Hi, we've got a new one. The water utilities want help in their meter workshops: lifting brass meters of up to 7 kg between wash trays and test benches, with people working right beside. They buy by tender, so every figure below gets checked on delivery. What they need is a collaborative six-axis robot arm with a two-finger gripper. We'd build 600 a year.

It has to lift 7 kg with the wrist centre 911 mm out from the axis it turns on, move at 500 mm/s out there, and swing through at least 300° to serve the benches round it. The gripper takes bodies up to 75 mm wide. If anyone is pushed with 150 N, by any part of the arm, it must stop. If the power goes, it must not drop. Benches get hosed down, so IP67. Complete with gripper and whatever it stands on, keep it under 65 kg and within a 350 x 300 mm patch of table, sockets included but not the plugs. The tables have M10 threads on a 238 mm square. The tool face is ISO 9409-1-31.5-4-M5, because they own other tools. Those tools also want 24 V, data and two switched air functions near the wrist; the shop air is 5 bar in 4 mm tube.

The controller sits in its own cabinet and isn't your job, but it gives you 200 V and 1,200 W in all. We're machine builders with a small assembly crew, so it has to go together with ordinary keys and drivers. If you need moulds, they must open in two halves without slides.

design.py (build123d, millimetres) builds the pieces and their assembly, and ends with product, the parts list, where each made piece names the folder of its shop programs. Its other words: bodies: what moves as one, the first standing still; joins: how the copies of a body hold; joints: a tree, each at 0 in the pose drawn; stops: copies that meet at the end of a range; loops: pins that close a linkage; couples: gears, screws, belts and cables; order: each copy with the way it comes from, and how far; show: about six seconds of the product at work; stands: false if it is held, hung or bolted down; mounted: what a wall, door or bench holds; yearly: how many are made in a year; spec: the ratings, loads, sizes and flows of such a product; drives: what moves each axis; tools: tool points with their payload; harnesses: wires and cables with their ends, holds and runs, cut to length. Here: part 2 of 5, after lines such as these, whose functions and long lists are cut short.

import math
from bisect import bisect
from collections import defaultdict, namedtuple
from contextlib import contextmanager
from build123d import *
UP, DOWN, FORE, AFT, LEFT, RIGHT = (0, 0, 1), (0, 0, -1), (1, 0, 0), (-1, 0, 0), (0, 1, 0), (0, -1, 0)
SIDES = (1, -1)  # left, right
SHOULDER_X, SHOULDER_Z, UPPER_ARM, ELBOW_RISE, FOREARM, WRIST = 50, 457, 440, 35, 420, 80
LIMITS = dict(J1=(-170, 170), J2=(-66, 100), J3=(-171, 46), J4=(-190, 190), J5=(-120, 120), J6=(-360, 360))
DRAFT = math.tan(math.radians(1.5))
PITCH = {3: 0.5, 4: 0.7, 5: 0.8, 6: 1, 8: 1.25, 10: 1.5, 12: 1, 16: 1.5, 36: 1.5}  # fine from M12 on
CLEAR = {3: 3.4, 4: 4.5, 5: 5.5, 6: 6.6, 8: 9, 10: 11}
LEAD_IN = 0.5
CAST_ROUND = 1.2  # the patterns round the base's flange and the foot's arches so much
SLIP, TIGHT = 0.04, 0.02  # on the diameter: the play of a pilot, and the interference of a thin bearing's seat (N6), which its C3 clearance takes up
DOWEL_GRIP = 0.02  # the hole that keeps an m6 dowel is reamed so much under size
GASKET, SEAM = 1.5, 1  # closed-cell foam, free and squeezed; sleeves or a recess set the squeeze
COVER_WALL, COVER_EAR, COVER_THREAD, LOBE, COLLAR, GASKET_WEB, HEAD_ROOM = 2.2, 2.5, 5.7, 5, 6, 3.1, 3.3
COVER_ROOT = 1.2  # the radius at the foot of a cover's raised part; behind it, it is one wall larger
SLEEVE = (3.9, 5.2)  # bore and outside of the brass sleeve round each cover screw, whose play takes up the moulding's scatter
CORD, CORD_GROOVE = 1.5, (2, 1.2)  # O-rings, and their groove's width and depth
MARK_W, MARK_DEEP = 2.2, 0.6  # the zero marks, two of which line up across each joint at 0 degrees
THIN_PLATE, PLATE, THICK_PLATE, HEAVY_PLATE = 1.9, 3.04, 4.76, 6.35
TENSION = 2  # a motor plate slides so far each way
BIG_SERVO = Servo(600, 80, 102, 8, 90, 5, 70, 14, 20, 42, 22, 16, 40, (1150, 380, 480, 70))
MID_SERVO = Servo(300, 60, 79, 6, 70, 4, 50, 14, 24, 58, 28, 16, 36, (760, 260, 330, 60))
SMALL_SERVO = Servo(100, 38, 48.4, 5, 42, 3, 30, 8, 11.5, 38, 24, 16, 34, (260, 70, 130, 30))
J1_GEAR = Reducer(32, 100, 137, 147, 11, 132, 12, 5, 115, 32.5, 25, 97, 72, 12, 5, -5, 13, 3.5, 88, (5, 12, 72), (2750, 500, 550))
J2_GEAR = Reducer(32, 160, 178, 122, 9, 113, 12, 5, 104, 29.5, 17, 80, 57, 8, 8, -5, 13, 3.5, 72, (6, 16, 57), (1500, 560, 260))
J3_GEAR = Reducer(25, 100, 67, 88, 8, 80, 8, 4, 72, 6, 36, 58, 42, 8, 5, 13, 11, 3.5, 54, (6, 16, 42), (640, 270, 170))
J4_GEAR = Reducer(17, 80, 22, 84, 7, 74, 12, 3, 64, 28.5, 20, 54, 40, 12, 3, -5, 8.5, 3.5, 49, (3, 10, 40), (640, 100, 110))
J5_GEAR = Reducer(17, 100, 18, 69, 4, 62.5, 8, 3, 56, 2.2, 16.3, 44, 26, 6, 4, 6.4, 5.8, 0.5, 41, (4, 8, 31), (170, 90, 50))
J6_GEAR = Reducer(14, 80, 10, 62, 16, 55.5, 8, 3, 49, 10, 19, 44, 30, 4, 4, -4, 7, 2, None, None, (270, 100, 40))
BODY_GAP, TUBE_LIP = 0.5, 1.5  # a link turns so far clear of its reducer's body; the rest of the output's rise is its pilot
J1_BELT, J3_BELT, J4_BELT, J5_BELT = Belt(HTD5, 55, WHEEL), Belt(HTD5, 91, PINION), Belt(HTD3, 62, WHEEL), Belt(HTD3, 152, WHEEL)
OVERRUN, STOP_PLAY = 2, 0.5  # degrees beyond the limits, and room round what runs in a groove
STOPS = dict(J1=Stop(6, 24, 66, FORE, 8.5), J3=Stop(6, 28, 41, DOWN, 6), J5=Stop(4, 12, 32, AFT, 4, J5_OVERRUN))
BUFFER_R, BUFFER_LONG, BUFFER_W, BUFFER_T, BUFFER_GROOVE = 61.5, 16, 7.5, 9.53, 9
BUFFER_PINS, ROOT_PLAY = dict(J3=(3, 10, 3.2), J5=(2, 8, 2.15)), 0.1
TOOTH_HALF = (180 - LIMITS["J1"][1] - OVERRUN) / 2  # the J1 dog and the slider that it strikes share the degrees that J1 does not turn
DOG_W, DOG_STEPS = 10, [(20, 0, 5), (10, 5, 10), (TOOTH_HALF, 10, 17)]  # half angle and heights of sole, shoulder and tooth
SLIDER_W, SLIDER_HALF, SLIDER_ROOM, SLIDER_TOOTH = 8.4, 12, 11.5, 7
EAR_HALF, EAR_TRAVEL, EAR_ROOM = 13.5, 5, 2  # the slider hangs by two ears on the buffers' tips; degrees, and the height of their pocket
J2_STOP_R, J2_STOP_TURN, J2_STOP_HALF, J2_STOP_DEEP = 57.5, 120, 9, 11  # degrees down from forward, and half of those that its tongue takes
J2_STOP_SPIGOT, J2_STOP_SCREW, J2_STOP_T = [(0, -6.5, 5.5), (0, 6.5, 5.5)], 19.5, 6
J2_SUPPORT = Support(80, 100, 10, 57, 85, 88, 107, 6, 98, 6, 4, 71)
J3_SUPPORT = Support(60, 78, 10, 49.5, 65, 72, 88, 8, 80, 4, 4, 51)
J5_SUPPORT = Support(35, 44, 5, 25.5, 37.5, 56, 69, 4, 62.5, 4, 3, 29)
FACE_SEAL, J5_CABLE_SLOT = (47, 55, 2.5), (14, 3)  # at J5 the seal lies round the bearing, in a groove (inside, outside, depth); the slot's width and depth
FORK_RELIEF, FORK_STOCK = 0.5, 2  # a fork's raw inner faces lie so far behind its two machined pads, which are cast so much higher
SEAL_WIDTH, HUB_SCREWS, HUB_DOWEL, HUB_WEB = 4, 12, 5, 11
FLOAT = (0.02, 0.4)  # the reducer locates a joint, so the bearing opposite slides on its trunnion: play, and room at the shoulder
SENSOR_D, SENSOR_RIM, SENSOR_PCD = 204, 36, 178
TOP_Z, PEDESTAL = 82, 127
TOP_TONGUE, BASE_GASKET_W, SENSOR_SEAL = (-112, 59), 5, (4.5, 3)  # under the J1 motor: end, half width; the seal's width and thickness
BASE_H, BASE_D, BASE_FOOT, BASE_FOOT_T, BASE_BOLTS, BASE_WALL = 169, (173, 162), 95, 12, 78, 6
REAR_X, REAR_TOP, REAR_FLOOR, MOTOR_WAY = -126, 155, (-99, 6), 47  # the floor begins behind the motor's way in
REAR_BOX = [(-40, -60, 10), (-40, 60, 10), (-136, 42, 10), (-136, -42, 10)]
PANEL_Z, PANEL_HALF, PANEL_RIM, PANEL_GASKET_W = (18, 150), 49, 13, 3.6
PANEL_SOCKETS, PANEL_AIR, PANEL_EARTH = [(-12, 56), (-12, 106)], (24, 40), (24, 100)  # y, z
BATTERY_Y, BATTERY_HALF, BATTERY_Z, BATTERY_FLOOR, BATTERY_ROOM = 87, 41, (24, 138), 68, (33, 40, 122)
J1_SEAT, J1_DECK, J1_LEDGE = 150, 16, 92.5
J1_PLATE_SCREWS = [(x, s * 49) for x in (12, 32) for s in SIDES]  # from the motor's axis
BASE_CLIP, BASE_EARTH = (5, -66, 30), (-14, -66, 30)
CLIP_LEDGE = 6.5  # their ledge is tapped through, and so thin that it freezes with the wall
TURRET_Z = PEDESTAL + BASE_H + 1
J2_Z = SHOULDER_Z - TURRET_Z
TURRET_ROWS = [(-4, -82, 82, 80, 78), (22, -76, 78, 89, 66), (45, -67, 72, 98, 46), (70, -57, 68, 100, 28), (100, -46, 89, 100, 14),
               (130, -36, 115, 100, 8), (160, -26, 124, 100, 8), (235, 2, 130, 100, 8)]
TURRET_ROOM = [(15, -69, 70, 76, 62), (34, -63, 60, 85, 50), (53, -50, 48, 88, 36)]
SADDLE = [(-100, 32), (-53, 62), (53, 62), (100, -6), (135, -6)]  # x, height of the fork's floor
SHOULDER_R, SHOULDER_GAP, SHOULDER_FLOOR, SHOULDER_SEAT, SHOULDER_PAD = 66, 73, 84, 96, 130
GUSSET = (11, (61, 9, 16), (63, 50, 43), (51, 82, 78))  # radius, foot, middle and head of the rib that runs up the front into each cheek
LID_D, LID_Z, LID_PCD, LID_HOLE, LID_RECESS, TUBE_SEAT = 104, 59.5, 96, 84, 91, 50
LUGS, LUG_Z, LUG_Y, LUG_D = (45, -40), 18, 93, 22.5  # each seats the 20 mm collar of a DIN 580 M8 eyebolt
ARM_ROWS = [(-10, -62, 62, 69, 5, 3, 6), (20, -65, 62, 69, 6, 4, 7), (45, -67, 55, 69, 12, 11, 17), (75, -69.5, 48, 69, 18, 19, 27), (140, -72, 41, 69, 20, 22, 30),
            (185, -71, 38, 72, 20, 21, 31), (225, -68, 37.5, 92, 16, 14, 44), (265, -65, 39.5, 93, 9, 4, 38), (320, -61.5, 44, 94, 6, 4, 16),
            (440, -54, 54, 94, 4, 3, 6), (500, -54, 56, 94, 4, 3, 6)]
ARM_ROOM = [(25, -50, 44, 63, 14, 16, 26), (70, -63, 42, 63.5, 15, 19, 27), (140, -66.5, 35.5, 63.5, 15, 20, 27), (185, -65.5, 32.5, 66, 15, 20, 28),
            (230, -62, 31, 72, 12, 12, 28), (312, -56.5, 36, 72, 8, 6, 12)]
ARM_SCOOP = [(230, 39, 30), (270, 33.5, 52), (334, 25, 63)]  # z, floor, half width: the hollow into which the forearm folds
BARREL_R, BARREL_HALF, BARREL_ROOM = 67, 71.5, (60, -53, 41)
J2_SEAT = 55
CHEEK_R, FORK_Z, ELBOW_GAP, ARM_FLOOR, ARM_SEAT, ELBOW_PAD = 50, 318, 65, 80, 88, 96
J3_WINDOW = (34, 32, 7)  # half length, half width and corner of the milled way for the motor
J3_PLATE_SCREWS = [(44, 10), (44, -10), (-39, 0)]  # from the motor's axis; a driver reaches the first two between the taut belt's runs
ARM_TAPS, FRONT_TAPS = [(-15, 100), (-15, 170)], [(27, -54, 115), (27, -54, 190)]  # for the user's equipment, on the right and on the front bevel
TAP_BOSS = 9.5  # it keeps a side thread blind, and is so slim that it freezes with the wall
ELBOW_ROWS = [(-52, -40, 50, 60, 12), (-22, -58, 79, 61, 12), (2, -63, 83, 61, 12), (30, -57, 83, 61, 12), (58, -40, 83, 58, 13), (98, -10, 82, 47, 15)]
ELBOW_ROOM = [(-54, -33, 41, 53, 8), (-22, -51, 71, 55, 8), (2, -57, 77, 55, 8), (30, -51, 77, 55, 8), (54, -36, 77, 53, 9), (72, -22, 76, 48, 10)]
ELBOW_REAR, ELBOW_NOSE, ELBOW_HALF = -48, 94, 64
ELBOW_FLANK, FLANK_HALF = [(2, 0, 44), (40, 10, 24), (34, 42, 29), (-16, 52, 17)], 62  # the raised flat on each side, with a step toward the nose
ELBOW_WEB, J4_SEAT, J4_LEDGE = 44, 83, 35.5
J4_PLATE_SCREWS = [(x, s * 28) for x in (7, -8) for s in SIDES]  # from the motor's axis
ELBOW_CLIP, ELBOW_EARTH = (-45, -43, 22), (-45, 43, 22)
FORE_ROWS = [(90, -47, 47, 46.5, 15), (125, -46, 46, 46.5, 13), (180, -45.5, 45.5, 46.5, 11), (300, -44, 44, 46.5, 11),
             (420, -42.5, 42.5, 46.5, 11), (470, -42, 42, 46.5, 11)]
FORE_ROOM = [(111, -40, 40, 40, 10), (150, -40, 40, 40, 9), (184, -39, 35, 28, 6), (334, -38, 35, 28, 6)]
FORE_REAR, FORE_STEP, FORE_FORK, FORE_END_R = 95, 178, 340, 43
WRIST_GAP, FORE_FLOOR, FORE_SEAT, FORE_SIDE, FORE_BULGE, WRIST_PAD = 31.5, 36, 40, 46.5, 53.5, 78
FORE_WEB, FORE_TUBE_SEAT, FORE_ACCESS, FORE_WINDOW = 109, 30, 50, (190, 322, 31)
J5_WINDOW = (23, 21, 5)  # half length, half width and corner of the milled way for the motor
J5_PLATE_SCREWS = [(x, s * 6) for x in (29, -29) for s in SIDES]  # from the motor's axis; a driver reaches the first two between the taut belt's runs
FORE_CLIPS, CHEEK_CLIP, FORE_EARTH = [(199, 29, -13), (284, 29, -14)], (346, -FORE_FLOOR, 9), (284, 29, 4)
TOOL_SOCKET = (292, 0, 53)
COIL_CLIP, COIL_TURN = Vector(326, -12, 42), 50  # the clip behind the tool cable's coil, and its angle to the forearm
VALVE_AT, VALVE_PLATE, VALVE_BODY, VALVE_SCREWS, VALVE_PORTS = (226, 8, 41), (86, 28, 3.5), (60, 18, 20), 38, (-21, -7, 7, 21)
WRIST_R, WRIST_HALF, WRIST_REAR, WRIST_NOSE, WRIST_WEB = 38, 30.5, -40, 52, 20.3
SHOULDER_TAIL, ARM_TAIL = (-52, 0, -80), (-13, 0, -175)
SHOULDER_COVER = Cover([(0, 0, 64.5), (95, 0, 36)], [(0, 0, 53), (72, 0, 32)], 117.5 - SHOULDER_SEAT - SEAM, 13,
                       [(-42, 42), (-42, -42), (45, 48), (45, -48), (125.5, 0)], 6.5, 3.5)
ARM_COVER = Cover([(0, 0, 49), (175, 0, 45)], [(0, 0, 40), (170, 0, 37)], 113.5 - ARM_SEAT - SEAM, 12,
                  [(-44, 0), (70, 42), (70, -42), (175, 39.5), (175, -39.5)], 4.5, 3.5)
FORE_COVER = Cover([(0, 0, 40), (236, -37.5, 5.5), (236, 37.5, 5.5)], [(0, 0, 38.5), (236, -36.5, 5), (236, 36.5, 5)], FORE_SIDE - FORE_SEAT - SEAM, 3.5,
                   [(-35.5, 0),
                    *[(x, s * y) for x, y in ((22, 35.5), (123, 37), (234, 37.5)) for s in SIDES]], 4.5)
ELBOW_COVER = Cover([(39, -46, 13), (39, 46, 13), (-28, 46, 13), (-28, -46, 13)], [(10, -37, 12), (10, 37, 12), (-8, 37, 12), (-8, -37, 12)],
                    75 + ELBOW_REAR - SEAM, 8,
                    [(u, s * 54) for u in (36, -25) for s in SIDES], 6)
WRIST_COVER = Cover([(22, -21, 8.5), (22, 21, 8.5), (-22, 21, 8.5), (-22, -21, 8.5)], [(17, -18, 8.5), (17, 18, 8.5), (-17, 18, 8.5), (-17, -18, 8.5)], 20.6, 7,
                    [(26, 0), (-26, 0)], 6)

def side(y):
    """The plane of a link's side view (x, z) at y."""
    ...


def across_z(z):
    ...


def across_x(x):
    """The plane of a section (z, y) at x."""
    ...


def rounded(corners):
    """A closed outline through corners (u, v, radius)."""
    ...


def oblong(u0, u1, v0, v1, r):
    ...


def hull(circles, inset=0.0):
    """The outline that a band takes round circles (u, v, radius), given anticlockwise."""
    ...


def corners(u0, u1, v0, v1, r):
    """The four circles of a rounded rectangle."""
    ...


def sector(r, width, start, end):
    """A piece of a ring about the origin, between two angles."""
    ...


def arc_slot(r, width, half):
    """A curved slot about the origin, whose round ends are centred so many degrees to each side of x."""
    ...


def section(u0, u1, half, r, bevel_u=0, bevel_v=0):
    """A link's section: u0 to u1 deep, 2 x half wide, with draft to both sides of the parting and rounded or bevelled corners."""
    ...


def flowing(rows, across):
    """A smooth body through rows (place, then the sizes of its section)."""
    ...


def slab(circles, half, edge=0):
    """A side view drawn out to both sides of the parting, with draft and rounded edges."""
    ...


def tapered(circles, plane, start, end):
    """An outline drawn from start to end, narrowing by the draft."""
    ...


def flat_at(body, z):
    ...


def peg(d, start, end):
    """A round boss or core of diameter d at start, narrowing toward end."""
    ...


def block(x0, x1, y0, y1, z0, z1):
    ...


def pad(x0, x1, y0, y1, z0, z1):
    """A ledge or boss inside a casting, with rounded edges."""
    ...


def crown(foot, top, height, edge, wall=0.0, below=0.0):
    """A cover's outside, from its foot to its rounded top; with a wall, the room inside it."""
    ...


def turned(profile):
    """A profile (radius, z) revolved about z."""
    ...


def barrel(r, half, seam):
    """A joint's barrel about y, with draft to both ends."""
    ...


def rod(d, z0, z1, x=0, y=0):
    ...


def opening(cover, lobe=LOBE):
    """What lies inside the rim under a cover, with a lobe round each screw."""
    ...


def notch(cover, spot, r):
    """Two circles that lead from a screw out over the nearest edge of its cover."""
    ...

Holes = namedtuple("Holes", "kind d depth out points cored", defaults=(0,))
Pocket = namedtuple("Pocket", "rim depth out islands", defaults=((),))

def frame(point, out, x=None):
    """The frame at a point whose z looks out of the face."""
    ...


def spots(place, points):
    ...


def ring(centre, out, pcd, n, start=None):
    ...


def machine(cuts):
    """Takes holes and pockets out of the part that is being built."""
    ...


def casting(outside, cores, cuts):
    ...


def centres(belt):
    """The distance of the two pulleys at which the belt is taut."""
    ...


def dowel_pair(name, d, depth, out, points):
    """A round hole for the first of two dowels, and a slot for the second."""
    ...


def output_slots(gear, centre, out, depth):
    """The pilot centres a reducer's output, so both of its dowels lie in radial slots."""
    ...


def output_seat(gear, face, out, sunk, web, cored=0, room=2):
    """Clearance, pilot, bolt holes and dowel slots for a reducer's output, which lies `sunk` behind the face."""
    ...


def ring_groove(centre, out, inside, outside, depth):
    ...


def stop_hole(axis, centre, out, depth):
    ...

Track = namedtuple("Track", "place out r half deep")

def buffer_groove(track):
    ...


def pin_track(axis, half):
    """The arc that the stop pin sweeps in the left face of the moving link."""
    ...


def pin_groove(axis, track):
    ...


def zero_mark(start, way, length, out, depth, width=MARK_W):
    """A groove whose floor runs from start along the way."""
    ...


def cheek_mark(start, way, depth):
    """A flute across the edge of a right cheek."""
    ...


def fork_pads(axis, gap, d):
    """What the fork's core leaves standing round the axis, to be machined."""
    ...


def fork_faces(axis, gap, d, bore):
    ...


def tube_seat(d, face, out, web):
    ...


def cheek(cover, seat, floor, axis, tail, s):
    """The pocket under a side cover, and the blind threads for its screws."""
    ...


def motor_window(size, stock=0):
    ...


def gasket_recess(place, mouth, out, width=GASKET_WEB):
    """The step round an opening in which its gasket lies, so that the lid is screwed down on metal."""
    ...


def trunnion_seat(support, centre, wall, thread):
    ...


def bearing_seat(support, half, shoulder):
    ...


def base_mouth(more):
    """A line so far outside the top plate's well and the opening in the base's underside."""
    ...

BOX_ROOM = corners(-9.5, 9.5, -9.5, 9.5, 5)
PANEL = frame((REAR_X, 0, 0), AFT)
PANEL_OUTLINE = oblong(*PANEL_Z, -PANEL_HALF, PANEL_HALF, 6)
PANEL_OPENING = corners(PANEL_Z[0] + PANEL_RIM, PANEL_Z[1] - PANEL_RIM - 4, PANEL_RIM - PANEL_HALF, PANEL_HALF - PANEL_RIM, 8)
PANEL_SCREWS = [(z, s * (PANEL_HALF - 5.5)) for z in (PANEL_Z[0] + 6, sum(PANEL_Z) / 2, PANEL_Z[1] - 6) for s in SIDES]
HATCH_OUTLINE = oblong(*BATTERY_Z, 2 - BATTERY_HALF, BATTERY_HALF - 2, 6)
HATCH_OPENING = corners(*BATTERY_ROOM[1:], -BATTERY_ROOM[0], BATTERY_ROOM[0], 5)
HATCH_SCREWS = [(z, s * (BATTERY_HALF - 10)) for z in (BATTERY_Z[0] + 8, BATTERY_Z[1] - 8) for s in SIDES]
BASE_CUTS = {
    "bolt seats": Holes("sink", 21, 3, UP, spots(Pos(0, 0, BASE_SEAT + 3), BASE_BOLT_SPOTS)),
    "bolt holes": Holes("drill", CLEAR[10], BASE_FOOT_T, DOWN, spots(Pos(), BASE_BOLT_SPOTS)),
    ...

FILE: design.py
def base_outside(stock=0):
    with BuildPart() as base:
        add(Solid.make_cone(BASE_D[0] / 2, BASE_D[1] / 2, BASE_H + stock))
        add(tapered(corners(-BASE_FOOT, BASE_FOOT, -BASE_FOOT, BASE_FOOT, 18), across_z, -stock, BASE_FOOT_T))
        fillet(base.edges().filter_by_position(Axis.Z, BASE_FOOT_T - 1, BASE_FOOT_T + 1).sort_by(SortBy.LENGTH)[-1], 5)
        fillet(flat_at(base, BASE_FOOT_T).outer_wire().edges(), CAST_ROUND)
        box = tapered(REAR_BOX, across_z, -stock, REAR_TOP)
        hatch = tapered(corners(-BATTERY_HALF - 4, BATTERY_HALF + 4, 40, BATTERY_Y + 10, 8), across_z, 0, BATTERY_Z[1] + 5)
        # the rear and the battery face are milled upright; as cast they lean
        lean = 1.7 * stock
        faces = Solid.make_loft([across_z(z) * oblong(REAR_X - stock - more, 0.6 * BASE_D[0], -0.6 * BASE_D[0], BATTERY_Y + stock + more, 0)
                                 for z, more in ((-6, lean), (BASE_H, 0))], ruled=True)
        for boss in (box, hatch):
            add(boss.fillet(4, boss.faces().sort_by(Axis.Z)[-1].edges()) & faces)
    return base.part


def base_cores():
    deck = J1_SEAT - J1_DECK
    with BuildPart() as core:
        add(turned([(0, -22), (BASE_D[0] / 2 - BASE_WALL - 2, -22), (BASE_D[0] / 2 - BASE_WALL, -2),
                    (BASE_D[1] / 2 - BASE_WALL + 1, deck - 4), (BASE_D[1] / 2 - BASE_WALL - 3, deck),
                    (J1_GEAR.body / 2 - 2, deck), (J1_GEAR.body / 2 - 2.5, J1_SEAT + 2), (J1_GEAR.od / 2 - 1, J1_SEAT + 2),
                    (J1_GEAR.od / 2 - 2, BASE_H + 20), (0, BASE_H + 20)]))
        add(tapered([(-44, -48, 16), (-44, 48, 16), (REAR_X + 19, 39, 12), (REAR_X + 19, -39, 12)], across_z, REAR_FLOOR[1], deck + 1))
        add(tapered(corners(REAR_X + 12, -86, -45, 45, 10), across_z, deck, REAR_TOP - 8))
        add(Solid.make_loft([across_z(z) * hull(corners(REAR_FLOOR[0], -30, -MOTOR_WAY, MOTOR_WAY, 8), abs(z + 2) * DRAFT) for z in (-22, -2, 8)], ruled=True))
        extrude(Face(PANEL * Pos(0, 0, -24) * hull(PANEL_OPENING)), 40, AFT)
        # bosses that keep the panel's threads blind, ledges for the motor plate and the clip, and the back of the battery room
        add([peg(11, point, point + (14, 0, 0)) for point in spots(PANEL, PANEL_SCREWS)], mode=Mode.SUBTRACT)
        add([pad(-54, -14, s * 43, s * 90, J1_LEDGE - 2, J1_LEDGE + 13) for s in SIDES], mode=Mode.SUBTRACT)
        add(pad(BASE_EARTH[0] - 7, BASE_CLIP[0] + 7, -90, BASE_CLIP[1] + 7, BASE_CLIP[2] - 2, BASE_CLIP[2] + CLIP_LEDGE), mode=Mode.SUBTRACT)
        add(block(-BATTERY_HALF + 2, BATTERY_HALF - 2, BATTERY_FLOOR - BASE_WALL, 95, BATTERY_Z[0], BATTERY_Z[1] + 5), mode=Mode.SUBTRACT)
    half, low, high = BATTERY_ROOM
    return [core.part, tapered(corners(2 - half, half - 2, low + 2, high - 2, 8), side, BATTERY_Y + 35, BATTERY_FLOOR + 2)]


def make_base():
    return casting(base_outside(), base_cores(), BASE_CUTS)


# ---------------------------------------------------------------- turret

J1_FACE = PEDESTAL + J1_SEAT + J1_GEAR.outz - TURRET_Z
TURRET_WEB = 13
TURRET_CLIP, TURRET_EARTH = (15, -SHOULDER_FLOOR, 84), (-20, -SHOULDER_FLOOR, 87)
J1_TRACK = Track(frame((0, 0, STOPS["J1"].deep), DOWN, AFT), DOWN, STOPS["J1"].r, SLIDER_HALF, SLIDER_ROOM)
J2_STOP = frame((SHOULDER_X, -SHOULDER_FLOOR, J2_Z), RIGHT) * Rot(0, 0, -J2_STOP_TURN) * Pos(J2_STOP_R, 0)
J2_STOP_SCREWS = [(0, s * J2_STOP_SCREW) for s in SIDES]
TURRET_CUTS = {
    **output_seat(J1_GEAR, (0, 0, 0), DOWN, J1_FACE, TURRET_WEB - J1_FACE, TUBE_SEAT - 8),
    **tube_seat(TUBE_SEAT, (0, 0, J1_FACE), DOWN, TURRET_WEB - J1_FACE),
    "bolt face": Holes("back", J1_GEAR.opcd + 11, 3, DOWN, [(0, 0, TURRET_WEB)], TUBE_SEAT),
    "dog's groove": ring_groove((0, 0, 0), DOWN, *(2 * J1_TRACK.r - s * (DOG_W + 2 * STOP_PLAY) for s in SIDES), STOPS["J1"].deep),
    "ears' pocket": Pocket(J1_TRACK.place * arc_slot(J1_TRACK.r, BUFFER_GROOVE, EAR_HALF + EAR_TRAVEL), SLIDER_ROOM + EAR_ROOM, DOWN),
    **buffer_groove(J1_TRACK),
    "J1 zero mark": zero_mark((2 * MARK_DEEP - BASE_D[1] / 2, 0, 3.5), AFT, 3, DOWN, 3.5),
    "lid seat": Holes("sink", LID_D + 1, 6, UP, [(0, 0, LID_Z + 6)], LID_HOLE - 2),
    "gasket recess": Holes("sink", LID_RECESS, SEAM, UP, [(0, 0, LID_Z)], LID_HOLE - 2),
    "lid screws": Holes("tap", 3, 7, UP, ring((0, 0, LID_Z), UP, LID_PCD, 4)),
    **{name: cut for s in SIDES for name, cut in cheek(SHOULDER_COVER, SHOULDER_SEAT, SHOULDER_FLOOR, (SHOULDER_X, J2_Z), SHOULDER_TAIL, s).items()},
    "hub pilot": Holes("bore", J2_SUPPORT.pilot, SHOULDER_FLOOR - SHOULDER_GAP + FORK_STOCK + 0.5, LEFT, [(SHOULDER_X, SHOULDER_FLOOR, J2_Z)],
                       J2_SUPPORT.pilot - 8),
    "hub screws": Holes("tap", 4, 12.5, LEFT, ring((SHOULDER_X, SHOULDER_FLOOR, J2_Z), LEFT, J2_SUPPORT.pcd, HUB_SCREWS)),
    "hub dowels": Holes("ream", HUB_DOWEL - DOWEL_GRIP, 6, LEFT, ring((SHOULDER_X, SHOULDER_FLOOR, J2_Z), LEFT, J2_SUPPORT.pcd, 2, 0)),
    **trunnion_seat(J2_SUPPORT, (SHOULDER_X, -SHOULDER_FLOOR, J2_Z), SHOULDER_FLOOR - SHOULDER_GAP, 12.5),
    **fork_faces((SHOULDER_X, J2_Z), SHOULDER_GAP, SHOULDER_PAD, J2_SUPPORT.pilot),
    "stop gasket recess": gasket_recess(J2_STOP, J2_STOP_SPIGOT, RIGHT),
    "stop slot": Pocket(J2_STOP * hull(J2_STOP_SPIGOT), SHOULDER_FLOOR - SHOULDER_GAP + 1, RIGHT),
    "stop screws": Holes("tap", 5, 12.5, RIGHT, spots(J2_STOP, J2_STOP_SCREWS)),
    "J2 zero mark": cheek_mark((SHOULDER_X, -SHOULDER_GAP, J2_Z + SHOULDER_R - 0.8), UP, SHOULDER_SEAT - SHOULDER_GAP),
    "clip screw": Holes("tap", 4, 7, RIGHT, [TURRET_CLIP]),
    "earth screw": Holes("tap", 4, 7, RIGHT, [TURRET_EARTH]),
    "left eyebolt seats": Holes("sink", LUG_D, 2, LEFT, [(x, LUG_Y + 2, LUG_Z) for x in LUGS]),
    "right eyebolt seats": Holes("sink", LUG_D, 2, RIGHT, [(x, -LUG_Y - 2, LUG_Z) for x in LUGS]),
    "left eyebolts": Holes("tap", 8, 16, LEFT, [(x, LUG_Y, LUG_Z) for x in LUGS]),
    "right eyebolts": Holes("tap", 8, 16, RIGHT, [(x, -LUG_Y, LUG_Z) for x in LUGS])}


def turret_gussets():
    r, *points = GUSSET
    spines = [Edge.make_three_point_arc(*[(x, s * y, z) for x, y, z in points]) for s in SIDES]
    return [Solid.sweep(Face(Wire.make_circle(r, Plane(spine @ 0, z_dir=spine % 0))), spine) for spine in spines]


def turret_outside(stock=0):
    with BuildPart() as turret:
        add(flowing(TURRET_ROWS, across_z))
        add(slab([(SHOULDER_X, J2_Z, SHOULDER_R + 2), (-75, -10, 40), (110, 0, 30)], SHOULDER_SEAT + stock), mode=Mode.INTERSECT)
        add(slab(corners(-150, 200, -2 * stock, 300, 10), 120) if stock else block(-150, 200, -120, 120, 0, 300), mode=Mode.INTERSECT)
        add([peg(LUG_D, (x, s * 45, LUG_Z), (x, s * (LUG_Y + stock), LUG_Z)) for x in LUGS for s in SIDES])
        add(turret_gussets())
    return turret.part


def turret_cores():
    with BuildPart() as room:
        add(flowing(TURRET_ROOM, across_z))
        add([rod(TUBE_SEAT - 5, -20, 20), rod(LID_HOLE, 40, 70)])
        add([peg(10, point, point - (0, 0, 12)) for point in TURRET_CUTS["lid screws"].points], mode=Mode.SUBTRACT)  # the lid's threads stay blind
        add([peg(16, (x, s * 85, LUG_Z), (x, s * 68, LUG_Z)) for x in LUGS for s in SIDES], mode=Mode.SUBTRACT)  # and the eyebolts'
        add(pad(-90, -52, -42, 42, 5, 27), mode=Mode.SUBTRACT)  # over the J1 buffers
        extrude(Face(side(-75) * oblong(-24, 12, 38, 74, 10)), 14, RIGHT)  # the cable's way into the right cheek
        tail = TURRET_CUTS["right cover screws"].points[-1]
        add(peg(14, tail, tail + (0, 10, 0)), mode=Mode.SUBTRACT)  # the cover's thread beside it stays blind
    with BuildPart() as fork:
        loft([Face(across_x(x) * section(z, J2_Z + SHOULDER_R + 20, SHOULDER_GAP + FORK_RELIEF, 20)) for x, z in SADDLE], ruled=True)
        add(fork_pads((SHOULDER_X, J2_Z), SHOULDER_GAP, SHOULDER_PAD) + turret_gussets(), mode=Mode.SUBTRACT)
        add([peg(J2_SUPPORT.pilot - 4, (SHOULDER_X, s * (SHOULDER_GAP - 3), J2_Z), (SHOULDER_X, s * (SHOULDER_SEAT + 15), J2_Z)) for s in SIDES])
    return [room.part, fork.part]


def make_turret():
    return casting(turret_outside(), turret_cores(), TURRET_CUTS)


# ---------------------------------------------------------------- upper arm

ARM_WAY = Vector(ARM_TAIL).normalized()
J3_MOTOR = frame(Vector(0, ARM_FLOOR, UPPER_ARM) + ARM_WAY * centres(J3_BELT), LEFT, tuple(-ARM_WAY))
ARM_CLIP, ARM_EARTH = (5, -ARM_FLOOR, 321), (-32, -ARM_FLOOR, 324)
J2_TRACK = Track(frame((0, -BARREL_HALF, 0), RIGHT) * Rot(0, 0, sum(LIMITS["J2"]) / 2 - J2_STOP_TURN), RIGHT, J2_STOP_R,
                 (LIMITS["J2"][1] - LIMITS["J2"][0]) / 2 + OVERRUN + J2_STOP_HALF, J2_STOP_DEEP)
ARM_CUTS = {
    "flange recess": Holes("sink", J2_GEAR.od + 1, BARREL_HALF - J2_SEAT, LEFT, [(0, BARREL_HALF, 0)], J2_GEAR.body - 9),
    "J2 bore": Holes("bore", J2_GEAR.body, J2_SEAT - BARREL_ROOM[2] + 0.5, LEFT, [(0, J2_SEAT, 0)], J2_GEAR.body - 9),
    "J2 screws": Holes("tap", J2_GEAR.screw, 16, LEFT, ring((0, J2_SEAT, 0), LEFT, J2_GEAR.pcd, J2_GEAR.n)),
    **bearing_seat(J2_SUPPORT, BARREL_HALF, 4.5),
    **buffer_groove(J2_TRACK),
    "J2 zero mark": zero_mark((0, MARK_DEEP - ARM_ROWS[3][3], BARREL_R - 2.5), UP, 12, RIGHT, 3.5),
    **{name: cut for s in SIDES for name, cut in cheek(ARM_COVER, ARM_SEAT, ARM_FLOOR, (0, UPPER_ARM), ARM_TAIL, s).items()},
    "J3 bore": Holes("bore", J3_GEAR.body, ARM_FLOOR - ELBOW_GAP + FORK_STOCK + 0.5, LEFT, [(0, ARM_FLOOR, UPPER_ARM)], J3_GEAR.body - 8),
    "J3 screws": Holes("tap", J3_GEAR.screw, 9.5, LEFT, ring((0, ARM_FLOOR, UPPER_ARM), LEFT, J3_GEAR.pcd, J3_GEAR.n)),
    "motor window": Pocket(J3_MOTOR * hull(motor_window(J3_WINDOW)), 22, LEFT),
    "motor plate screws": Holes("tap", 4, 9.5, LEFT, spots(J3_MOTOR, J3_PLATE_SCREWS)),
    **trunnion_seat(J3_SUPPORT, (0, -ARM_FLOOR, UPPER_ARM), ARM_FLOOR - ELBOW_GAP, 9.5),
    **fork_faces((0, UPPER_ARM), ELBOW_GAP, ELBOW_PAD, J3_SUPPORT.pilot),
    "stop pin": stop_hole("J3", (0, ARM_FLOOR, UPPER_ARM), LEFT, ARM_FLOOR - ELBOW_GAP + 1),
    "J3 zero mark": cheek_mark((0, -ELBOW_GAP, UPPER_ARM + CHEEK_R - MARK_DEEP), UP, ARM_SEAT - ELBOW_GAP),
    "clip screw": Holes("tap", 4, 7, RIGHT, [ARM_CLIP]),
    "earth screw": Holes("tap", 4, 7, RIGHT, [ARM_EARTH]),
    "equipment seats": Holes("sink", 10, 3, RIGHT, [(x, -71, z) for x, z in ARM_TAPS]),
    "equipment threads": Holes("tap", 4, 6, RIGHT, [(x, -68, z) for x, z in ARM_TAPS]),
    "front equipment seats": Holes("sink", 8, 12, FORE, spots(Pos(12, 0, 0), FRONT_TAPS)),
    "front equipment threads": Holes("tap", 4, 6, FORE, FRONT_TAPS)}


def arm_outside(stock=0):
    with BuildPart() as arm:
        add(flowing(ARM_ROWS, across_z))
        add(slab([(0, UPPER_ARM, CHEEK_R + 2), (-10, 0, 130)], ARM_SEAT + stock), mode=Mode.INTERSECT)
        add(barrel(BARREL_R, BARREL_HALF + stock, DOWN))
        for s in SIDES:  # each cheek is thinned between the motor and the elbow
            add(tapered(corners(-38, 26, FORK_Z + 16, UPPER_ARM - 48, 10), side, s * (ARM_SEAT + 5), s * (ELBOW_GAP + 6)), mode=Mode.SUBTRACT)
    return arm.part


def arm_scoop(wall=0):
    return Solid.make_loft([across_z(z) * section(floor - wall, 74, half + wall, 8 + wall) for z, floor, half in ARM_SCOOP])


def arm_cores():
    r, right, left = BARREL_ROOM
    with BuildPart() as room:
        add(flowing(ARM_ROOM, across_z))
        add([peg(2 * BARREL_R, (0, y, 0), (0, 2 * y, 0)) for y in (right, left)], mode=Mode.SUBTRACT)
        add([peg(TAP_BOSS, (x, -70, z), (x, -57, z)) for x, z in ARM_TAPS] + [peg(15, (x + 12, y, z), (x - 10.5, y, z)) for x, y, z in FRONT_TAPS], mode=Mode.SUBTRACT)
        add(arm_scoop(5.5), mode=Mode.SUBTRACT)
        add(Solid.make_cylinder(r, left - right, Plane((0, right, 0), x_dir=DOWN, z_dir=LEFT)))
        add([peg(12, point, point + (0, 13, 0)) for point in ARM_CUTS["buffer screws"].points], mode=Mode.SUBTRACT)  # their threads stay blind
        add([peg(J2_GEAR.body - 4, (0, left - 2, 0), (0, BARREL_HALF + 20, 0)), peg(J2_SUPPORT.od - 9, (0, right + 2, 0), (0, -BARREL_HALF - 20, 0))])
        for s, stock in zip(SIDES, (2, 0)):  # windows for the motor and the cable
            window = frame((J3_MOTOR.position.X, 0, J3_MOTOR.position.Z), (0, s, 0), tuple(-ARM_WAY))
            add(window * tapered(motor_window(J3_WINDOW, stock), across_z, 58, ARM_SEAT + 15))
    with BuildPart() as fork:
        add(slab(corners(-85, 80, FORK_Z, UPPER_ARM + CHEEK_R + 22, 12), ELBOW_GAP + FORK_RELIEF, 8))
        add(fork_pads((0, UPPER_ARM), ELBOW_GAP, ELBOW_PAD), mode=Mode.SUBTRACT)
        add(arm_scoop())
        add([peg(J3_GEAR.body - 4, (0, s * (ELBOW_GAP - 3), UPPER_ARM), (0, s * (ARM_SEAT + 15), UPPER_ARM)) for s in SIDES])
    return [room.part, fork.part]


def make_upper_arm():
    return casting(arm_outside(), arm_cores(), ARM_CUTS)


# ---------------------------------------------------------------- elbow casing

J3_FACE = ARM_SEAT - J3_GEAR.outz
J4_MOTOR = frame((J4_LEDGE - PLATE, 0, ELBOW_RISE - centres(J4_BELT)), FORE)
ELBOW_BACK = frame((ELBOW_REAR, 0, 0), AFT)
LEAK_PORT = Vector(48, 0, 81.4)
J3_TRACK = pin_track("J3", ELBOW_HALF)
ELBOW_CUTS = {
    **output_seat(J3_GEAR, (0, ELBOW_HALF, 0), LEFT, ELBOW_HALF - J3_FACE, J3_FACE - ELBOW_WEB, room=4),
    **pin_groove("J3", J3_TRACK),
    **bearing_seat(J3_SUPPORT, ELBOW_HALF, 4),
    "J3 zero mark": zero_mark((0, MARK_DEEP - FLANK_HALF, CHEEK_R - 1), UP, 10, RIGHT, 1),
    "J4 zero mark": zero_mark((ELBOW_NOSE - 5, -ELBOW_ROWS[-1][3], ELBOW_RISE), FORE, 6, RIGHT, 3),
    "bolt face": Holes("sink", J3_GEAR.opcd + 11, 3, RIGHT, [(0, ELBOW_WEB - 3, 0)]),
    "flange recess": Holes("sink", J4_GEAR.od + 1, ELBOW_NOSE - J4_SEAT, FORE, [(ELBOW_NOSE, 0, ELBOW_RISE)], J4_GEAR.body - 7),
    "J4 bore": Holes("bore", J4_GEAR.body, 11.5, FORE, [(J4_SEAT, 0, ELBOW_RISE)], J4_GEAR.body - 7),
    "J4 screws": Holes("tap", J4_GEAR.screw, 6.5, FORE, ring((J4_SEAT, 0, ELBOW_RISE), FORE, J4_GEAR.pcd, J4_GEAR.n)),
    "motor ledges": Pocket(J4_MOTOR * oblong(-22, 24, -39, 39, 10), PLATE, AFT),
    "motor plate screws": Holes("tap", 3, 6.5, AFT, spots(J4_MOTOR * Pos(0, 0, PLATE), J4_PLATE_SCREWS)),
    "clip and earth seats": Holes("sink", 17, ELBOW_CLIP[0] - ELBOW_REAR, AFT, [(ELBOW_REAR, y, z) for _, y, z in (ELBOW_CLIP, ELBOW_EARTH)]),
    "clip screw": Holes("tap", 4, 7, AFT, [ELBOW_CLIP]),
    "earth screw": Holes("tap", 4, 7, AFT, [ELBOW_EARTH]),
    "cover screws": Holes("tap", 3, COVER_THREAD, AFT, spots(ELBOW_BACK, ELBOW_COVER.screws)),
    "plug seat": Holes("sink", 10, 3, UP, [LEAK_PORT + (0, 0, 3)]),
    "leak test port": Holes("tap", 4, 7, UP, [LEAK_PORT])}


def elbow_outside(stock=0):
    with BuildPart() as elbow:
        add(flowing(ELBOW_ROWS, across_x))
        add(slab([(ELBOW_NOSE + 2 * stock - 10, -90, 10), (ELBOW_NOSE + 2 * stock - 10, 110, 10),
                  (ELBOW_REAR - 2 * stock + 10.5, 110, 10), (ELBOW_REAR - 2 * stock + 10.5, -90, 10)], 70)
            if stock else block(ELBOW_REAR, ELBOW_NOSE, -70, 70, -90, 110), mode=Mode.INTERSECT)
        add(slab(ELBOW_FLANK, FLANK_HALF, 2))
        add([peg(2 * CHEEK_R - 6, (0, s * 50, 0), (0, s * (ELBOW_HALF + stock), 0)) for s in SIDES])
    return elbow.part


def elbow_cores():
    with BuildPart() as room:
        add(flowing(ELBOW_ROOM, across_x))
        add([peg(94, (0, 60, 0), (0, ELBOW_WEB - 2, 0)), peg(90, (0, -60, 0), (0, 3.5 - J3_SUPPORT.y, 0))], mode=Mode.SUBTRACT)
        add([pad(J4_LEDGE - 2, J4_LEDGE + 10, s * 22, s * 66, -24, 5) for s in SIDES], mode=Mode.SUBTRACT)
        for spot in ELBOW_COVER.screws:
            extrude(Face(ELBOW_BACK * Pos(0, 0, 10) * hull(notch(ELBOW_COVER, spot, LOBE))), 21, FORE, mode=Mode.SUBTRACT)
        for (x, y, z), s in zip((ELBOW_EARTH, ELBOW_CLIP), SIDES):
            add(block(x - 2, x + 11, *sorted((y - 5 * s, 60 * s)), z - 5.5, z + 5.5), mode=Mode.SUBTRACT)
        add(peg(J3_SUPPORT.od - 9, (0, -40, 0), (0, -ELBOW_HALF - 20, 0)))
        add(Solid.make_cylinder(J4_GEAR.body / 2 - 2.5, 55, Plane((65, 0, ELBOW_RISE), z_dir=FORE)))
    return [room.part]


def make_elbow_casing():
    return casting(elbow_outside(), elbow_cores(), ELBOW_CUTS)


# ---------------------------------------------------------------- forearm

J4_FACE = J4_SEAT + J4_GEAR.outz
J5_MOTOR = frame((FOREARM - centres(J5_BELT), FORE_FLOOR, 0), LEFT)
VALVE = Pos(VALVE_AT)

VALVE_OPENING = corners(-VALVE_BODY[0] / 2 - 1, VALVE_BODY[0] / 2 + 1, -VALVE_BODY[1] / 2 - 0.3, VALVE_BODY[1] / 2 + 0.3, 5)
FORE_CUTS = {
    **output_seat(J4_GEAR, (FORE_REAR, 0, 0), AFT, J4_FACE - FORE_REAR, FORE_WEB - J4_FACE, FORE_TUBE_SEAT - 7),
    **tube_seat(FORE_TUBE_SEAT, (J4_FACE, 0, 0), AFT, FORE_WEB - J4_FACE),
    "bolt face": Holes("back", J4_GEAR.opcd + 8, 3, AFT, [(FORE_WEB, 0, 0)], FORE_TUBE_SEAT),
    **{name: cut for s in SIDES for name, cut in cheek(FORE_COVER, FORE_SEAT, FORE_FLOOR, (FOREARM, 0), AFT, s).items()},
    "J5 bore": Holes("bore", J5_GEAR.body, FORE_FLOOR - WRIST_GAP + FORK_STOCK + 0.5, LEFT, [(FOREARM, FORE_FLOOR, 0)], J5_GEAR.body - 8),
    "J5 screws": Holes("tap", J5_GEAR.screw, 5.5, LEFT, ring((FOREARM, FORE_FLOOR, 0), LEFT, J5_GEAR.pcd, J5_GEAR.n)),
    "motor window": Pocket(J5_MOTOR * hull(motor_window(J5_WINDOW)), 11, LEFT),
    "motor plate screws": Holes("tap", 3, 9, LEFT, spots(J5_MOTOR, J5_PLATE_SCREWS)),
    **trunnion_seat(J5_SUPPORT, (FOREARM, -FORE_FLOOR, 0), FORE_FLOOR - WRIST_GAP, 5.5),
    **fork_faces((FOREARM, 0), WRIST_GAP, WRIST_PAD, J5_SUPPORT.pilot),
    "stop pin": stop_hole("J5", (FOREARM, FORE_FLOOR, 0), LEFT, FORE_FLOOR - WRIST_GAP + 1),
    "J4 zero mark": zero_mark((FORE_REAR + 8, MARK_DEEP - FORE_SIDE, 0), AFT, 9, RIGHT, 1),
    "J5 zero mark": cheek_mark((FOREARM + FORE_END_R - 1 - MARK_DEEP, -WRIST_GAP, 0), FORE, FORE_SEAT - WRIST_GAP),
    **{f"clip seat {k + 1}": Pocket(side(y - 2) * oblong(x - 8.5, x + 8.5, z - 16, z + 8, 8), 2, RIGHT) for k, (x, y, z) in enumerate(FORE_CLIPS)},
    "clip screws": Holes("tap", 4, 8.5, RIGHT, FORE_CLIPS),
    "earth seat": Holes("sink", 12, 2, RIGHT, [Vector(FORE_EARTH) - (0, 2, 0)]),
    "earth screw": Holes("tap", 4, 8.5, RIGHT, [FORE_EARTH]),
    "cheek clip screw": Holes("tap", 3, 5.5, RIGHT, [CHEEK_CLIP]),
    "valve seat": Pocket(VALVE * Pos(0, 0, 5) * oblong(-VALVE_PLATE[0] / 2 - 0.3, VALVE_PLATE[0] / 2 + 0.3,
                                                       -VALVE_PLATE[1] / 2 - 0.3, VALVE_PLATE[1] / 2 + 0.3, 6), 5, UP),
    "valve opening": Pocket(VALVE * hull(VALVE_OPENING), 8, UP),
    "gasket recess": gasket_recess(VALVE, VALVE_OPENING, UP),
    "access hole": Holes("plunge", FORE_ACCESS, 9, FORE, [(FORE_FORK + 1.5, 0, 0)], FORE_ACCESS - 7),
    "valve screws": Holes("tap", 3, 8, UP, spots(VALVE, [(s * VALVE_SCREWS, 0) for s in SIDES])),
    "coil clip seat": Pocket(Pos(COIL_CLIP + (0, 0, 3)) * Rot(0, 0, COIL_TURN) * oblong(-4.5, 4.5, -12, 5.5, 3.5), 3, UP),
    "coil clip screw": Holes("tap", 3, 5.2, UP, [COIL_CLIP]),
    "socket seat": Holes("sink", 24, 3, UP, [Vector(TOOL_SOCKET) + (0, 0, 3)]),
    "socket thread": Holes("tap", 16, 21, UP, [TOOL_SOCKET])}


def fore_outside(stock=0):
    x, _, z = TOOL_SOCKET
    with BuildPart() as forearm:
        add(flowing(FORE_ROWS, across_x))
        add(slab([(FOREARM, 0, FORE_END_R), (FORE_REAR + 6, 80, 10), (FORE_REAR + 6, -80, 10)], 60), mode=Mode.INTERSECT)
        if not stock:
            split(bisect_by=across_x(FORE_REAR))
        add([block(FORE_STEP + stock, 480, min(s * (FORE_SEAT + stock), s * 60), max(s * (FORE_SEAT + stock), s * 60), -60, 60) for s in SIDES], mode=Mode.SUBTRACT)
        add(slab([(x + 22, 34, 6), (x + 12, z - 4.4, 6), (x - 11, z - 4.4, 6), (x - 16, 34, 6)], 17, 4))  # the tool socket's boss
    return forearm.part


def fore_cores():
    x0, x1, half = FORE_WINDOW
    with BuildPart() as room:
        add(flowing(FORE_ROOM, across_x))
        add(peg(12, COIL_CLIP, COIL_CLIP - (0, 0, 10)), mode=Mode.SUBTRACT)  # its thread stays blind
        add(Solid.make_cylinder(FORE_TUBE_SEAT / 2 - 2.5, 50, Plane((FORE_REAR - 25, 0, 0), z_dir=FORE)))
        add(Solid.make_cylinder(FORE_ACCESS / 2 - 2, 20, Plane((FORE_FORK - 12, 0, 0), z_dir=FORE)))
        add(tapered(corners(x0, x1, -half, half, 8), side, -20, -FORE_SEAT - 20))
        add(J5_MOTOR * tapered(motor_window(J5_WINDOW, 2), across_z, -14, 24))
    with BuildPart() as fork:
        add(slab(corners(FORE_FORK, FOREARM + FORE_END_R + 20, -65, 65, 10), WRIST_GAP + FORK_RELIEF, 5))
        add(fork_pads((FOREARM, 0), WRIST_GAP, WRIST_PAD), mode=Mode.SUBTRACT)
        add([peg(J5_GEAR.body - 4, (FOREARM, s * (WRIST_GAP - 3), 0), (FOREARM, s * (FORE_SEAT + 15), 0)) for s in SIDES])
    return [room.part, fork.part]


def make_forearm():
    return casting(fore_outside(), fore_cores(), FORE_CUTS)


# ---------------------------------------------------------------- wrist housing

J5_FACE = FORE_SEAT - J5_GEAR.outz
WRIST_BACK = frame((WRIST_REAR, 0, 0), AFT)
WRIST_ROWS = [(-46, -32, 32, 29.5, 9), (0, -33, 33, 29.5, 10), (30, -33, 33, 29.5, 19), (48, -32, 32, 30.2, 26), (60, -32, 32, 30.2, 26)]
WRIST_ROOM = [(-64, -21, 21, 22, 6), (-30, -21.5, 21.5, 22, 6), (0, -25, 25, 22, 7), (32, -25, 25, 22, 12), (42, -22, 22, 20, 16)]
WRIST_CLIP, WRIST_EARTH, J6_BORE_END = (WRIST_REAR, -18, -16), (WRIST_REAR, 18, -16), 32
WRIST_TAP = Vector(0, 0, WRIST_R - 1.5)  # for the user's equipment, plugged
J5_TRACK = pin_track("J5", WRIST_HALF)
WRIST_CUTS = {
    **output_seat(J5_GEAR, (0, WRIST_HALF, 0), LEFT, WRIST_HALF - J5_FACE, J5_FACE - WRIST_WEB, room=4),
    **pin_groove("J5", J5_TRACK),
    **bearing_seat(J5_SUPPORT, WRIST_HALF, 5),
    "seal groove": ring_groove((0, -WRIST_HALF, 0), RIGHT, *FACE_SEAL),
    "J5 and J6 zero mark": zero_mark((WRIST_R + 2, MARK_DEEP - WRIST_ROWS[-1][3], 0), FORE, WRIST_NOSE - WRIST_R, RIGHT, 1),
    "bolt face": Holes("sink", J5_GEAR.opcd + 11, 2, RIGHT, [(0, WRIST_WEB - 2, 0)]),
    "countersinks": Holes("csk", 9.2, 2.4, RIGHT, ring((0, WRIST_WEB, 0), RIGHT, J5_GEAR.opcd, J5_GEAR.on)),
    "J6 bore": Holes("bore", J6_GEAR.body, WRIST_NOSE - J6_BORE_END, FORE, [(WRIST_NOSE, 0, 0)], 34),
    "wall beside the motor": Pocket(Plane.YZ.offset(J6_BORE_END) * oblong(5, WRIST_WEB, -17.7, 17.7, 6.4), J6_BORE_END - 2, FORE),
    "J6 screws": Holes("tap", J6_GEAR.screw, 10, FORE, ring((WRIST_NOSE, 0, 0), FORE, J6_GEAR.pcd, J6_GEAR.n)),
    "equipment seat": Holes("sink", 7, 2, UP, [WRIST_TAP + (0, 0, 2)]),
    "equipment thread": Holes("tap", 4, 6, UP, [WRIST_TAP]),
    "clip screw": Holes("tap", 3, 5.5, AFT, [WRIST_CLIP]),
    "earth screw": Holes("tap", 3, 5.5, AFT, [WRIST_EARTH]),
    "cover screws": Holes("tap", 3, COVER_THREAD, AFT, spots(WRIST_BACK, WRIST_COVER.screws))}


def wrist_outside(stock=0):
    with BuildPart() as wrist:
        add(flowing(WRIST_ROWS, across_x))
        add(slab(corners(WRIST_REAR - 1.5 * stock, WRIST_NOSE + 1.5 * stock, -60, 60, 10), 40) if stock else block(WRIST_REAR, WRIST_NOSE, -40, 40, -60, 60),
            mode=Mode.INTERSECT)
        add(barrel(WRIST_R, WRIST_HALF + stock, FORE))
    return wrist.part


def wrist_cores():
    with BuildPart() as room:
        with Locations((0, -2.2, 0)):  # room for the cable on the right
            add(flowing(WRIST_ROOM, across_x))
        for (x, y, z), s in zip((WRIST_EARTH, WRIST_CLIP), SIDES):
            add(block(x - 2, x + 9, *sorted((y - 3.5 * s, 30 * s)), -30, z + 3.5), mode=Mode.SUBTRACT)
        add(Solid.make_cylinder(17.5, 40, Plane((36, 0, 0), z_dir=FORE)))
        add(peg(J5_SUPPORT.od - 10, (0, -18, 0), (0, -WRIST_HALF - 16, 0)))
    return [room.part]


def make_wrist_housing():
    return casting(wrist_outside(), wrist_cores(), WRIST_CUTS)


# ---------------------------------------------------------------- covers and gaskets

def bulge_foot(body, z):
    """The edges in which a bulge leaves the flat at this height."""
    return flat_at(body, z).inner_wires()[0].edges()


def cover_outside(cover, bulge=None, below=0.0):
    """What the mould's cavity forms: the crown, with a notch for each screw head."""
    with BuildPart() as outside:
        add(crown(*cover[:4], below=below))
        if bulge:
            add(crown(*bulge[:4], below=-1))
            fillet(bulge_foot(outside, cover.height), COVER_ROOT)
        add([tapered(notch(cover, spot, HEAD_ROOM + cover.height * DRAFT), across_z, cover.height + COVER_EAR, COVER_EAR) for spot in cover.screws], mode=Mode.SUBTRACT)
    return outside.part


def cover_room(cover, bulge=None):
    """What the mould's core forms: the room, which goes round the notches, and the holes for the sleeves."""
    with BuildPart() as room:
        add(crown(*cover[:4], wall=COVER_WALL, below=1))
        if bulge:
            add(crown(*bulge[:4], wall=COVER_WALL, below=-1))
            fillet(bulge_foot(room, cover.height - COVER_WALL), COVER_ROOT + COVER_WALL)
        if cover.sole:
            add(tapered([(u, v, r - cover.sole) for u, v, r in cover.foot], across_z, -1, cover.height), mode=Mode.INTERSECT)
        add([tapered(notch(cover, spot, HEAD_ROOM + COVER_WALL + cover.height * DRAFT), across_z, cover.height + COVER_EAR, -2) for spot in cover.screws],
            mode=Mode.SUBTRACT)
        add([rod(SLEEVE[1] - SLIP, -1, COVER_EAR, *spot) for spot in cover.screws])
    return room.part


def make_cover(cover, bulge=None):
    with BuildPart() as shell:
        add(cover_outside(cover, bulge))
        add(cover_room(cover, bulge), mode=Mode.SUBTRACT)
    return shell.part


def blank(rim, windows=(), holes=()):
    """A flat piece: its rim, less windows and groups of holes (diameter, spots)."""
    with BuildSketch() as flat:
        add(Face(rim))
        for window in windows:
            add(Face(window), mode=Mode.SUBTRACT)
        for d, points in holes:
            with Locations(*points):
                Circle(d / 2, mode=Mode.SUBTRACT)
    return flat.face()


def make_flat(face, thick, cuts=None):
    with BuildPart() as flat:
        extrude(face, thick, UP)
        machine((cuts or {}).values())
    return flat.part


def cover_gasket(cover):
    """It runs inside the sleeves' collars, so that every screw stands outside the seal."""
    r = COLLAR / 2 + 0.1
    return blank(hull(cover.foot, 0.2), [opening(cover, r + GASKET_WEB), *[hull(notch(cover, spot, r)) for spot in cover.screws]])


def frame_gasket(mouth, width=GASKET_WEB):
    return blank(hull(mouth, -width), [hull(mouth)])


def socket_shank(play=0.0):
    with BuildSketch() as shank:
        Circle(PANEL_SOCKET_D / 2 + play)
        with Locations((PANEL_SOCKET_D - PANEL_SOCKET_FLAT + play, 0)):
            Rectangle(PANEL_SOCKET_D, PANEL_SOCKET_D, mode=Mode.SUBTRACT)
    return shank.wire()


LID_SCREWS = ring((0, 0, 0), UP, LID_PCD, 4)
PANEL_SOCKET_D, PANEL_SOCKET_FLAT = 36, 1.3  # M36 x 1.5 jam-nut receptacles, which go in from behind and are keyed by a flat
PANEL_SPOTS = [(z, y) for y, z in PANEL_SOCKETS]
GASKETS = {
    "Shoulder gasket": cover_gasket(SHOULDER_COVER), "Arm gasket": cover_gasket(ARM_COVER), "Elbow gasket": cover_gasket(ELBOW_COVER),
    "Forearm gasket": cover_gasket(FORE_COVER), "Wrist gasket": cover_gasket(WRIST_COVER),
    "Panel gasket": frame_gasket(PANEL_OPENING, PANEL_GASKET_W), "Battery gasket": frame_gasket(HATCH_OPENING),
    "Valve gasket": frame_gasket(VALVE_OPENING), "Box gasket": frame_gasket(BOX_ROOM),
    "Base gasket": blank(base_mouth(BASE_GASKET_W + 1), [base_mouth(1)]),
    "Lid gasket": blank(Wire.make_circle(LID_RECESS / 2 - 0.2), [Wire.make_circle(LID_HOLE / 2)])}
# Closes the gap over the sensor's rim
SENSOR_SEAL_BLANK = blank(Wire.make_circle(SENSOR_D / 2 - 0.5), [Wire.make_circle(SENSOR_D / 2 - 0.5 - SENSOR_SEAL[0])])
LID_BLANK = blank(Wire.make_circle(LID_D / 2), holes=[(CLEAR[3], LID_SCREWS)])
HATCH_BLANK = blank(HATCH_OUTLINE, holes=[(CLEAR[3], HATCH_SCREWS)])
PANEL_BLANK = blank(PANEL_OUTLINE, [Pos(*spot) * socket_shank(0.15) for spot in PANEL_SPOTS], [(CLEAR[4], PANEL_SCREWS)])
PANEL_CUTS = {"air inlet": Holes("tap", 12, PLATE + 2.5, UP, [(*PANEL_AIR[::-1], PLATE)])}


# ---------------------------------------------------------------- motor plates

def motor_plate(servo, rim, screws, d, thick):
    """The blank, with slots along the belt; the thickness; and the bore and threads for the motor."""
    slots = [hull([(x - TENSION, y, CLEAR[d] / 2), (x + TENSION, y, CLEAR[d] / 2)]) for x, y in screws]
    return (blank(rim, slots, [(servo.pilot - 2, [(0, 0)])]), thick,
            {"motor pilot": Holes("bore", servo.pilot, thick + 0.5, DOWN, [(0, 0, 0)], servo.pilot - 2),
             "motor screws": Holes("tap", servo.screw, thick + 2 * PITCH[servo.screw], DOWN, ring((0, 0, 0), UP, servo.pcd, 4))})


J1_PLATE = motor_plate(BIG_SERVO, rounded([(41, -55, 8), (41, 55, 8), (3, 55, 5), (3, 41, 4), (-41, 41, 8), (-41, -41, 8), (3, -41, 4), (3, -55, 5)]),
                       J1_PLATE_SCREWS, 4, HEAVY_PLATE)
J3_PLATE_MOUTH = [(x, s * CLEAR[4] / 2, r) for s in SIDES for x, r in [(-43, 1), (J3_PLATE_SCREWS[-1][0], 0)][::s]]  # the slot in its tail is open
J3_PLATE = motor_plate(MID_SERVO, rounded([(53, -31, 6), (53, 31, 6), (-31, 31, 6), (-31, 16, 3), (-43, 6, 3), *J3_PLATE_MOUTH,
                                           (-43, -6, 3), (-31, -16, 3), (-31, -31, 6)]), J3_PLATE_SCREWS, 4, THICK_PLATE)
J4_PLATE = motor_plate(SMALL_SERVO, oblong(-19, 20, -34, 34, 5), J4_PLATE_SCREWS, 3, PLATE)
J5_PLATE = motor_plate(SMALL_SERVO, oblong(-36, 36, -20, 20, 5), J5_PLATE_SCREWS, 3, PLATE)


# ---------------------------------------------------------------- stops and buffers

def on_track(r, width, half):
    """A sector seen from its own middle, with x away from the axis."""
    return Pos(-r, 0) * sector(r, width, -half, half)


# Each stop is a stack of outlines (outline, foot, top), and its holes
J1_DOG = ([(on_track(J1_TRACK.r, DOG_W, half), foot, top) for half, foot, top in DOG_STEPS],
          {"pin hole": Holes("ream", STOPS["J1"].d + SLIP / 2, 6, DOWN, [(0, 0, 0)]),
           "screws": Holes("drill", CLEAR[J1_GEAR.screw], DOG_STEPS[0][2] + 0.5, DOWN, ring((-J1_TRACK.r, 0, 0), UP, J1_GEAR.pcd, J1_GEAR.n)[::J1_GEAR.n - 1])})
J1_SLIDER = ([(Pos(-J1_TRACK.r, 0) * arc_slot(J1_TRACK.r, SLIDER_W, EAR_HALF), 0.2 - EAR_ROOM, -SLIP),
              (on_track(J1_TRACK.r, SLIDER_W, SLIDER_HALF), -SLIP, SLIDER_ROOM),
              (on_track(J1_TRACK.r, SLIDER_W, TOOTH_HALF), SLIDER_ROOM, SLIDER_ROOM + SLIDER_TOOTH)], {})
J2_DOG = ([(on_track(J2_STOP_R, BUFFER_GROOVE - 2 * STOP_PLAY, J2_STOP_HALF), BARREL_HALF - J2_STOP_DEEP + STOP_PLAY - SHOULDER_FLOOR, SHOULDER_GAP - SHOULDER_FLOOR),
           (hull(J2_STOP_SPIGOT, SLIP), SHOULDER_GAP - SHOULDER_FLOOR, 0),
           (hull([(0, s * y, r) for s in SIDES for y, r in ((7, 10), (J2_STOP_SCREW, 6), (7, 10))]), 0, J2_STOP_T)],
          {"screws": Holes("drill", CLEAR[5], J2_STOP_T + 0.5, DOWN, spots(Pos(), J2_STOP_SCREWS))})
BUFFER_CUTS = {"screw": Holes("drill", CLEAR[3], BUFFER_T + 0.5, UP, [(0, 0, BUFFER_T)])}


def make_stop(layers, cuts):
    with BuildPart() as stop:
        for rim, foot, top in layers:
            extrude(Face(across_z(foot) * rim), top - foot, UP)
        machine(cuts.values())
    return stop.part


def buffer_blank(r=BUFFER_R, wide=BUFFER_W, root=BUFFER_GROOVE / 2 - SLIP):
    """Its round root, at the origin, fills the groove's end; its shank has room to swell."""
    with BuildSketch() as flat:
        add(Face(Pos(-r, 0) * sector(r, wide, 0, math.degrees(BUFFER_LONG / r))))
        Circle(root)
    return flat.face()


def pin_buffer(axis):
    """The blank, the thickness, and the hole for its grooved pin."""
    stop = STOPS[axis]
    return (buffer_blank(stop.r, stop.d, stop.d / 2 + STOP_PLAY - ROOT_PLAY), stop.deep,
            {"pin hole": Holes("drill", BUFFER_PINS[axis][0], stop.deep + 0.5, UP, [(0, 0, stop.deep)])})


J3_BUFFER, J5_BUFFER = pin_buffer("J3"), pin_buffer("J5")


def make_j1_stop_dog():
    return make_stop(*J1_DOG)


def make_j1_stop_slider():
    return make_stop(*J1_SLIDER)


def make_j2_stop_dog():
    return make_stop(*J2_DOG)


def make_stop_buffer():
    return make_flat(buffer_blank(), BUFFER_T, BUFFER_CUTS)


def make_j3_buffer():
    return make_flat(*J3_BUFFER)


def make_j5_buffer():
    return make_flat(*J5_BUFFER)


def make_stop_gasket():
    return make_flat(frame_gasket(J2_STOP_SPIGOT), GASKET)


# ---------------------------------------------------------------- turned pieces

HUB_FACE = J2_SEAT + J2_GEAR.outz - SHOULDER_FLOOR
HUB_CUTS = {"output bolts": Holes("drill", CLEAR[J2_GEAR.om], HUB_WEB + 0.5, UP, ring((0, 0, HUB_FACE + HUB_WEB), UP, J2_GEAR.opcd, J2_GEAR.on)),
            **output_slots(J2_GEAR, (0, 0, HUB_FACE + HUB_WEB), UP, HUB_WEB + 0.5),
            "flange screws": Holes("drill", CLEAR[4], J2_SUPPORT.thick + 0.5, UP, ring((0, 0, J2_SUPPORT.thick), UP, J2_SUPPORT.pcd, HUB_SCREWS)),
            **dowel_pair("flange dowel", HUB_DOWEL, J2_SUPPORT.thick + 0.5, UP, ring((0, 0, J2_SUPPORT.thick), UP, J2_SUPPORT.pcd, 2, 0))}
Ring = namedtuple("Ring", "outside inside groove", defaults=(None,))  # two profiles (radius, z), each from the low end up; where an O-ring lies in the outside


def make_ring(shape, cuts=None):
    with BuildPart() as piece:
        with BuildSketch(Plane.XZ):
            Polygon(*shape.outside, *shape.inside[::-1], align=None)
            if shape.groove:
                with Locations(shape.groove):
                    Rectangle(2 * CORD_GROOVE[1], CORD_GROOVE[0], mode=Mode.SUBTRACT)
        revolve(axis=Axis.Z)
        machine((cuts or {}).values())
    return piece.part


def hub_ring():
    """Joins the J2 output to the left cheek."""
    pilot, flange, top, nose = J2_SUPPORT.pilot / 2 - SLIP, J2_SUPPORT.flange / 2, J2_SUPPORT.thick, HUB_FACE - J2_GEAR.rise + BODY_GAP
    dish = J2_GEAR.opcd / 2 + 8.5
    return Ring([(pilot - LEAD_IN, nose), (pilot, nose + LEAD_IN), (pilot, 0), (flange, 0), (flange, top)],
                [(J2_GEAR.outd / 2 + LEAD_IN, nose), (J2_GEAR.outd / 2, nose + LEAD_IN), (J2_GEAR.outd / 2, HUB_FACE),
                 (16, HUB_FACE), (16, HUB_FACE + HUB_WEB), (dish, HUB_FACE + HUB_WEB), (dish, top)], (pilot, (SHOULDER_GAP - SHOULDER_FLOOR) / 2))


def trunnion_ring(support, floor, gap):
    """Carries a fork's ball bearing and lets the cable through."""
    seat, pilot, way = (support.bore - FLOAT[0]) / 2, support.pilot / 2 - SLIP, support.way / 2
    nose, shoulder, cheek_z, bell = support.y - floor, support.y + support.width + FLOAT[1] - floor, gap - floor, min(support.thick + 1, 5)
    return Ring([(seat - LEAD_IN, nose), (seat, nose + LEAD_IN), (seat, shoulder), (support.land / 2, shoulder),
                 (support.land / 2, cheek_z), (pilot - LEAD_IN, cheek_z),
                 (pilot, cheek_z + LEAD_IN), (pilot, 0), (support.flange / 2, 0), (support.flange / 2, support.thick)],
                [(way + 1, nose), (way, nose + 1), (way, support.thick - bell), (way + bell, support.thick)], (pilot, (cheek_z + LEAD_IN) / 2))
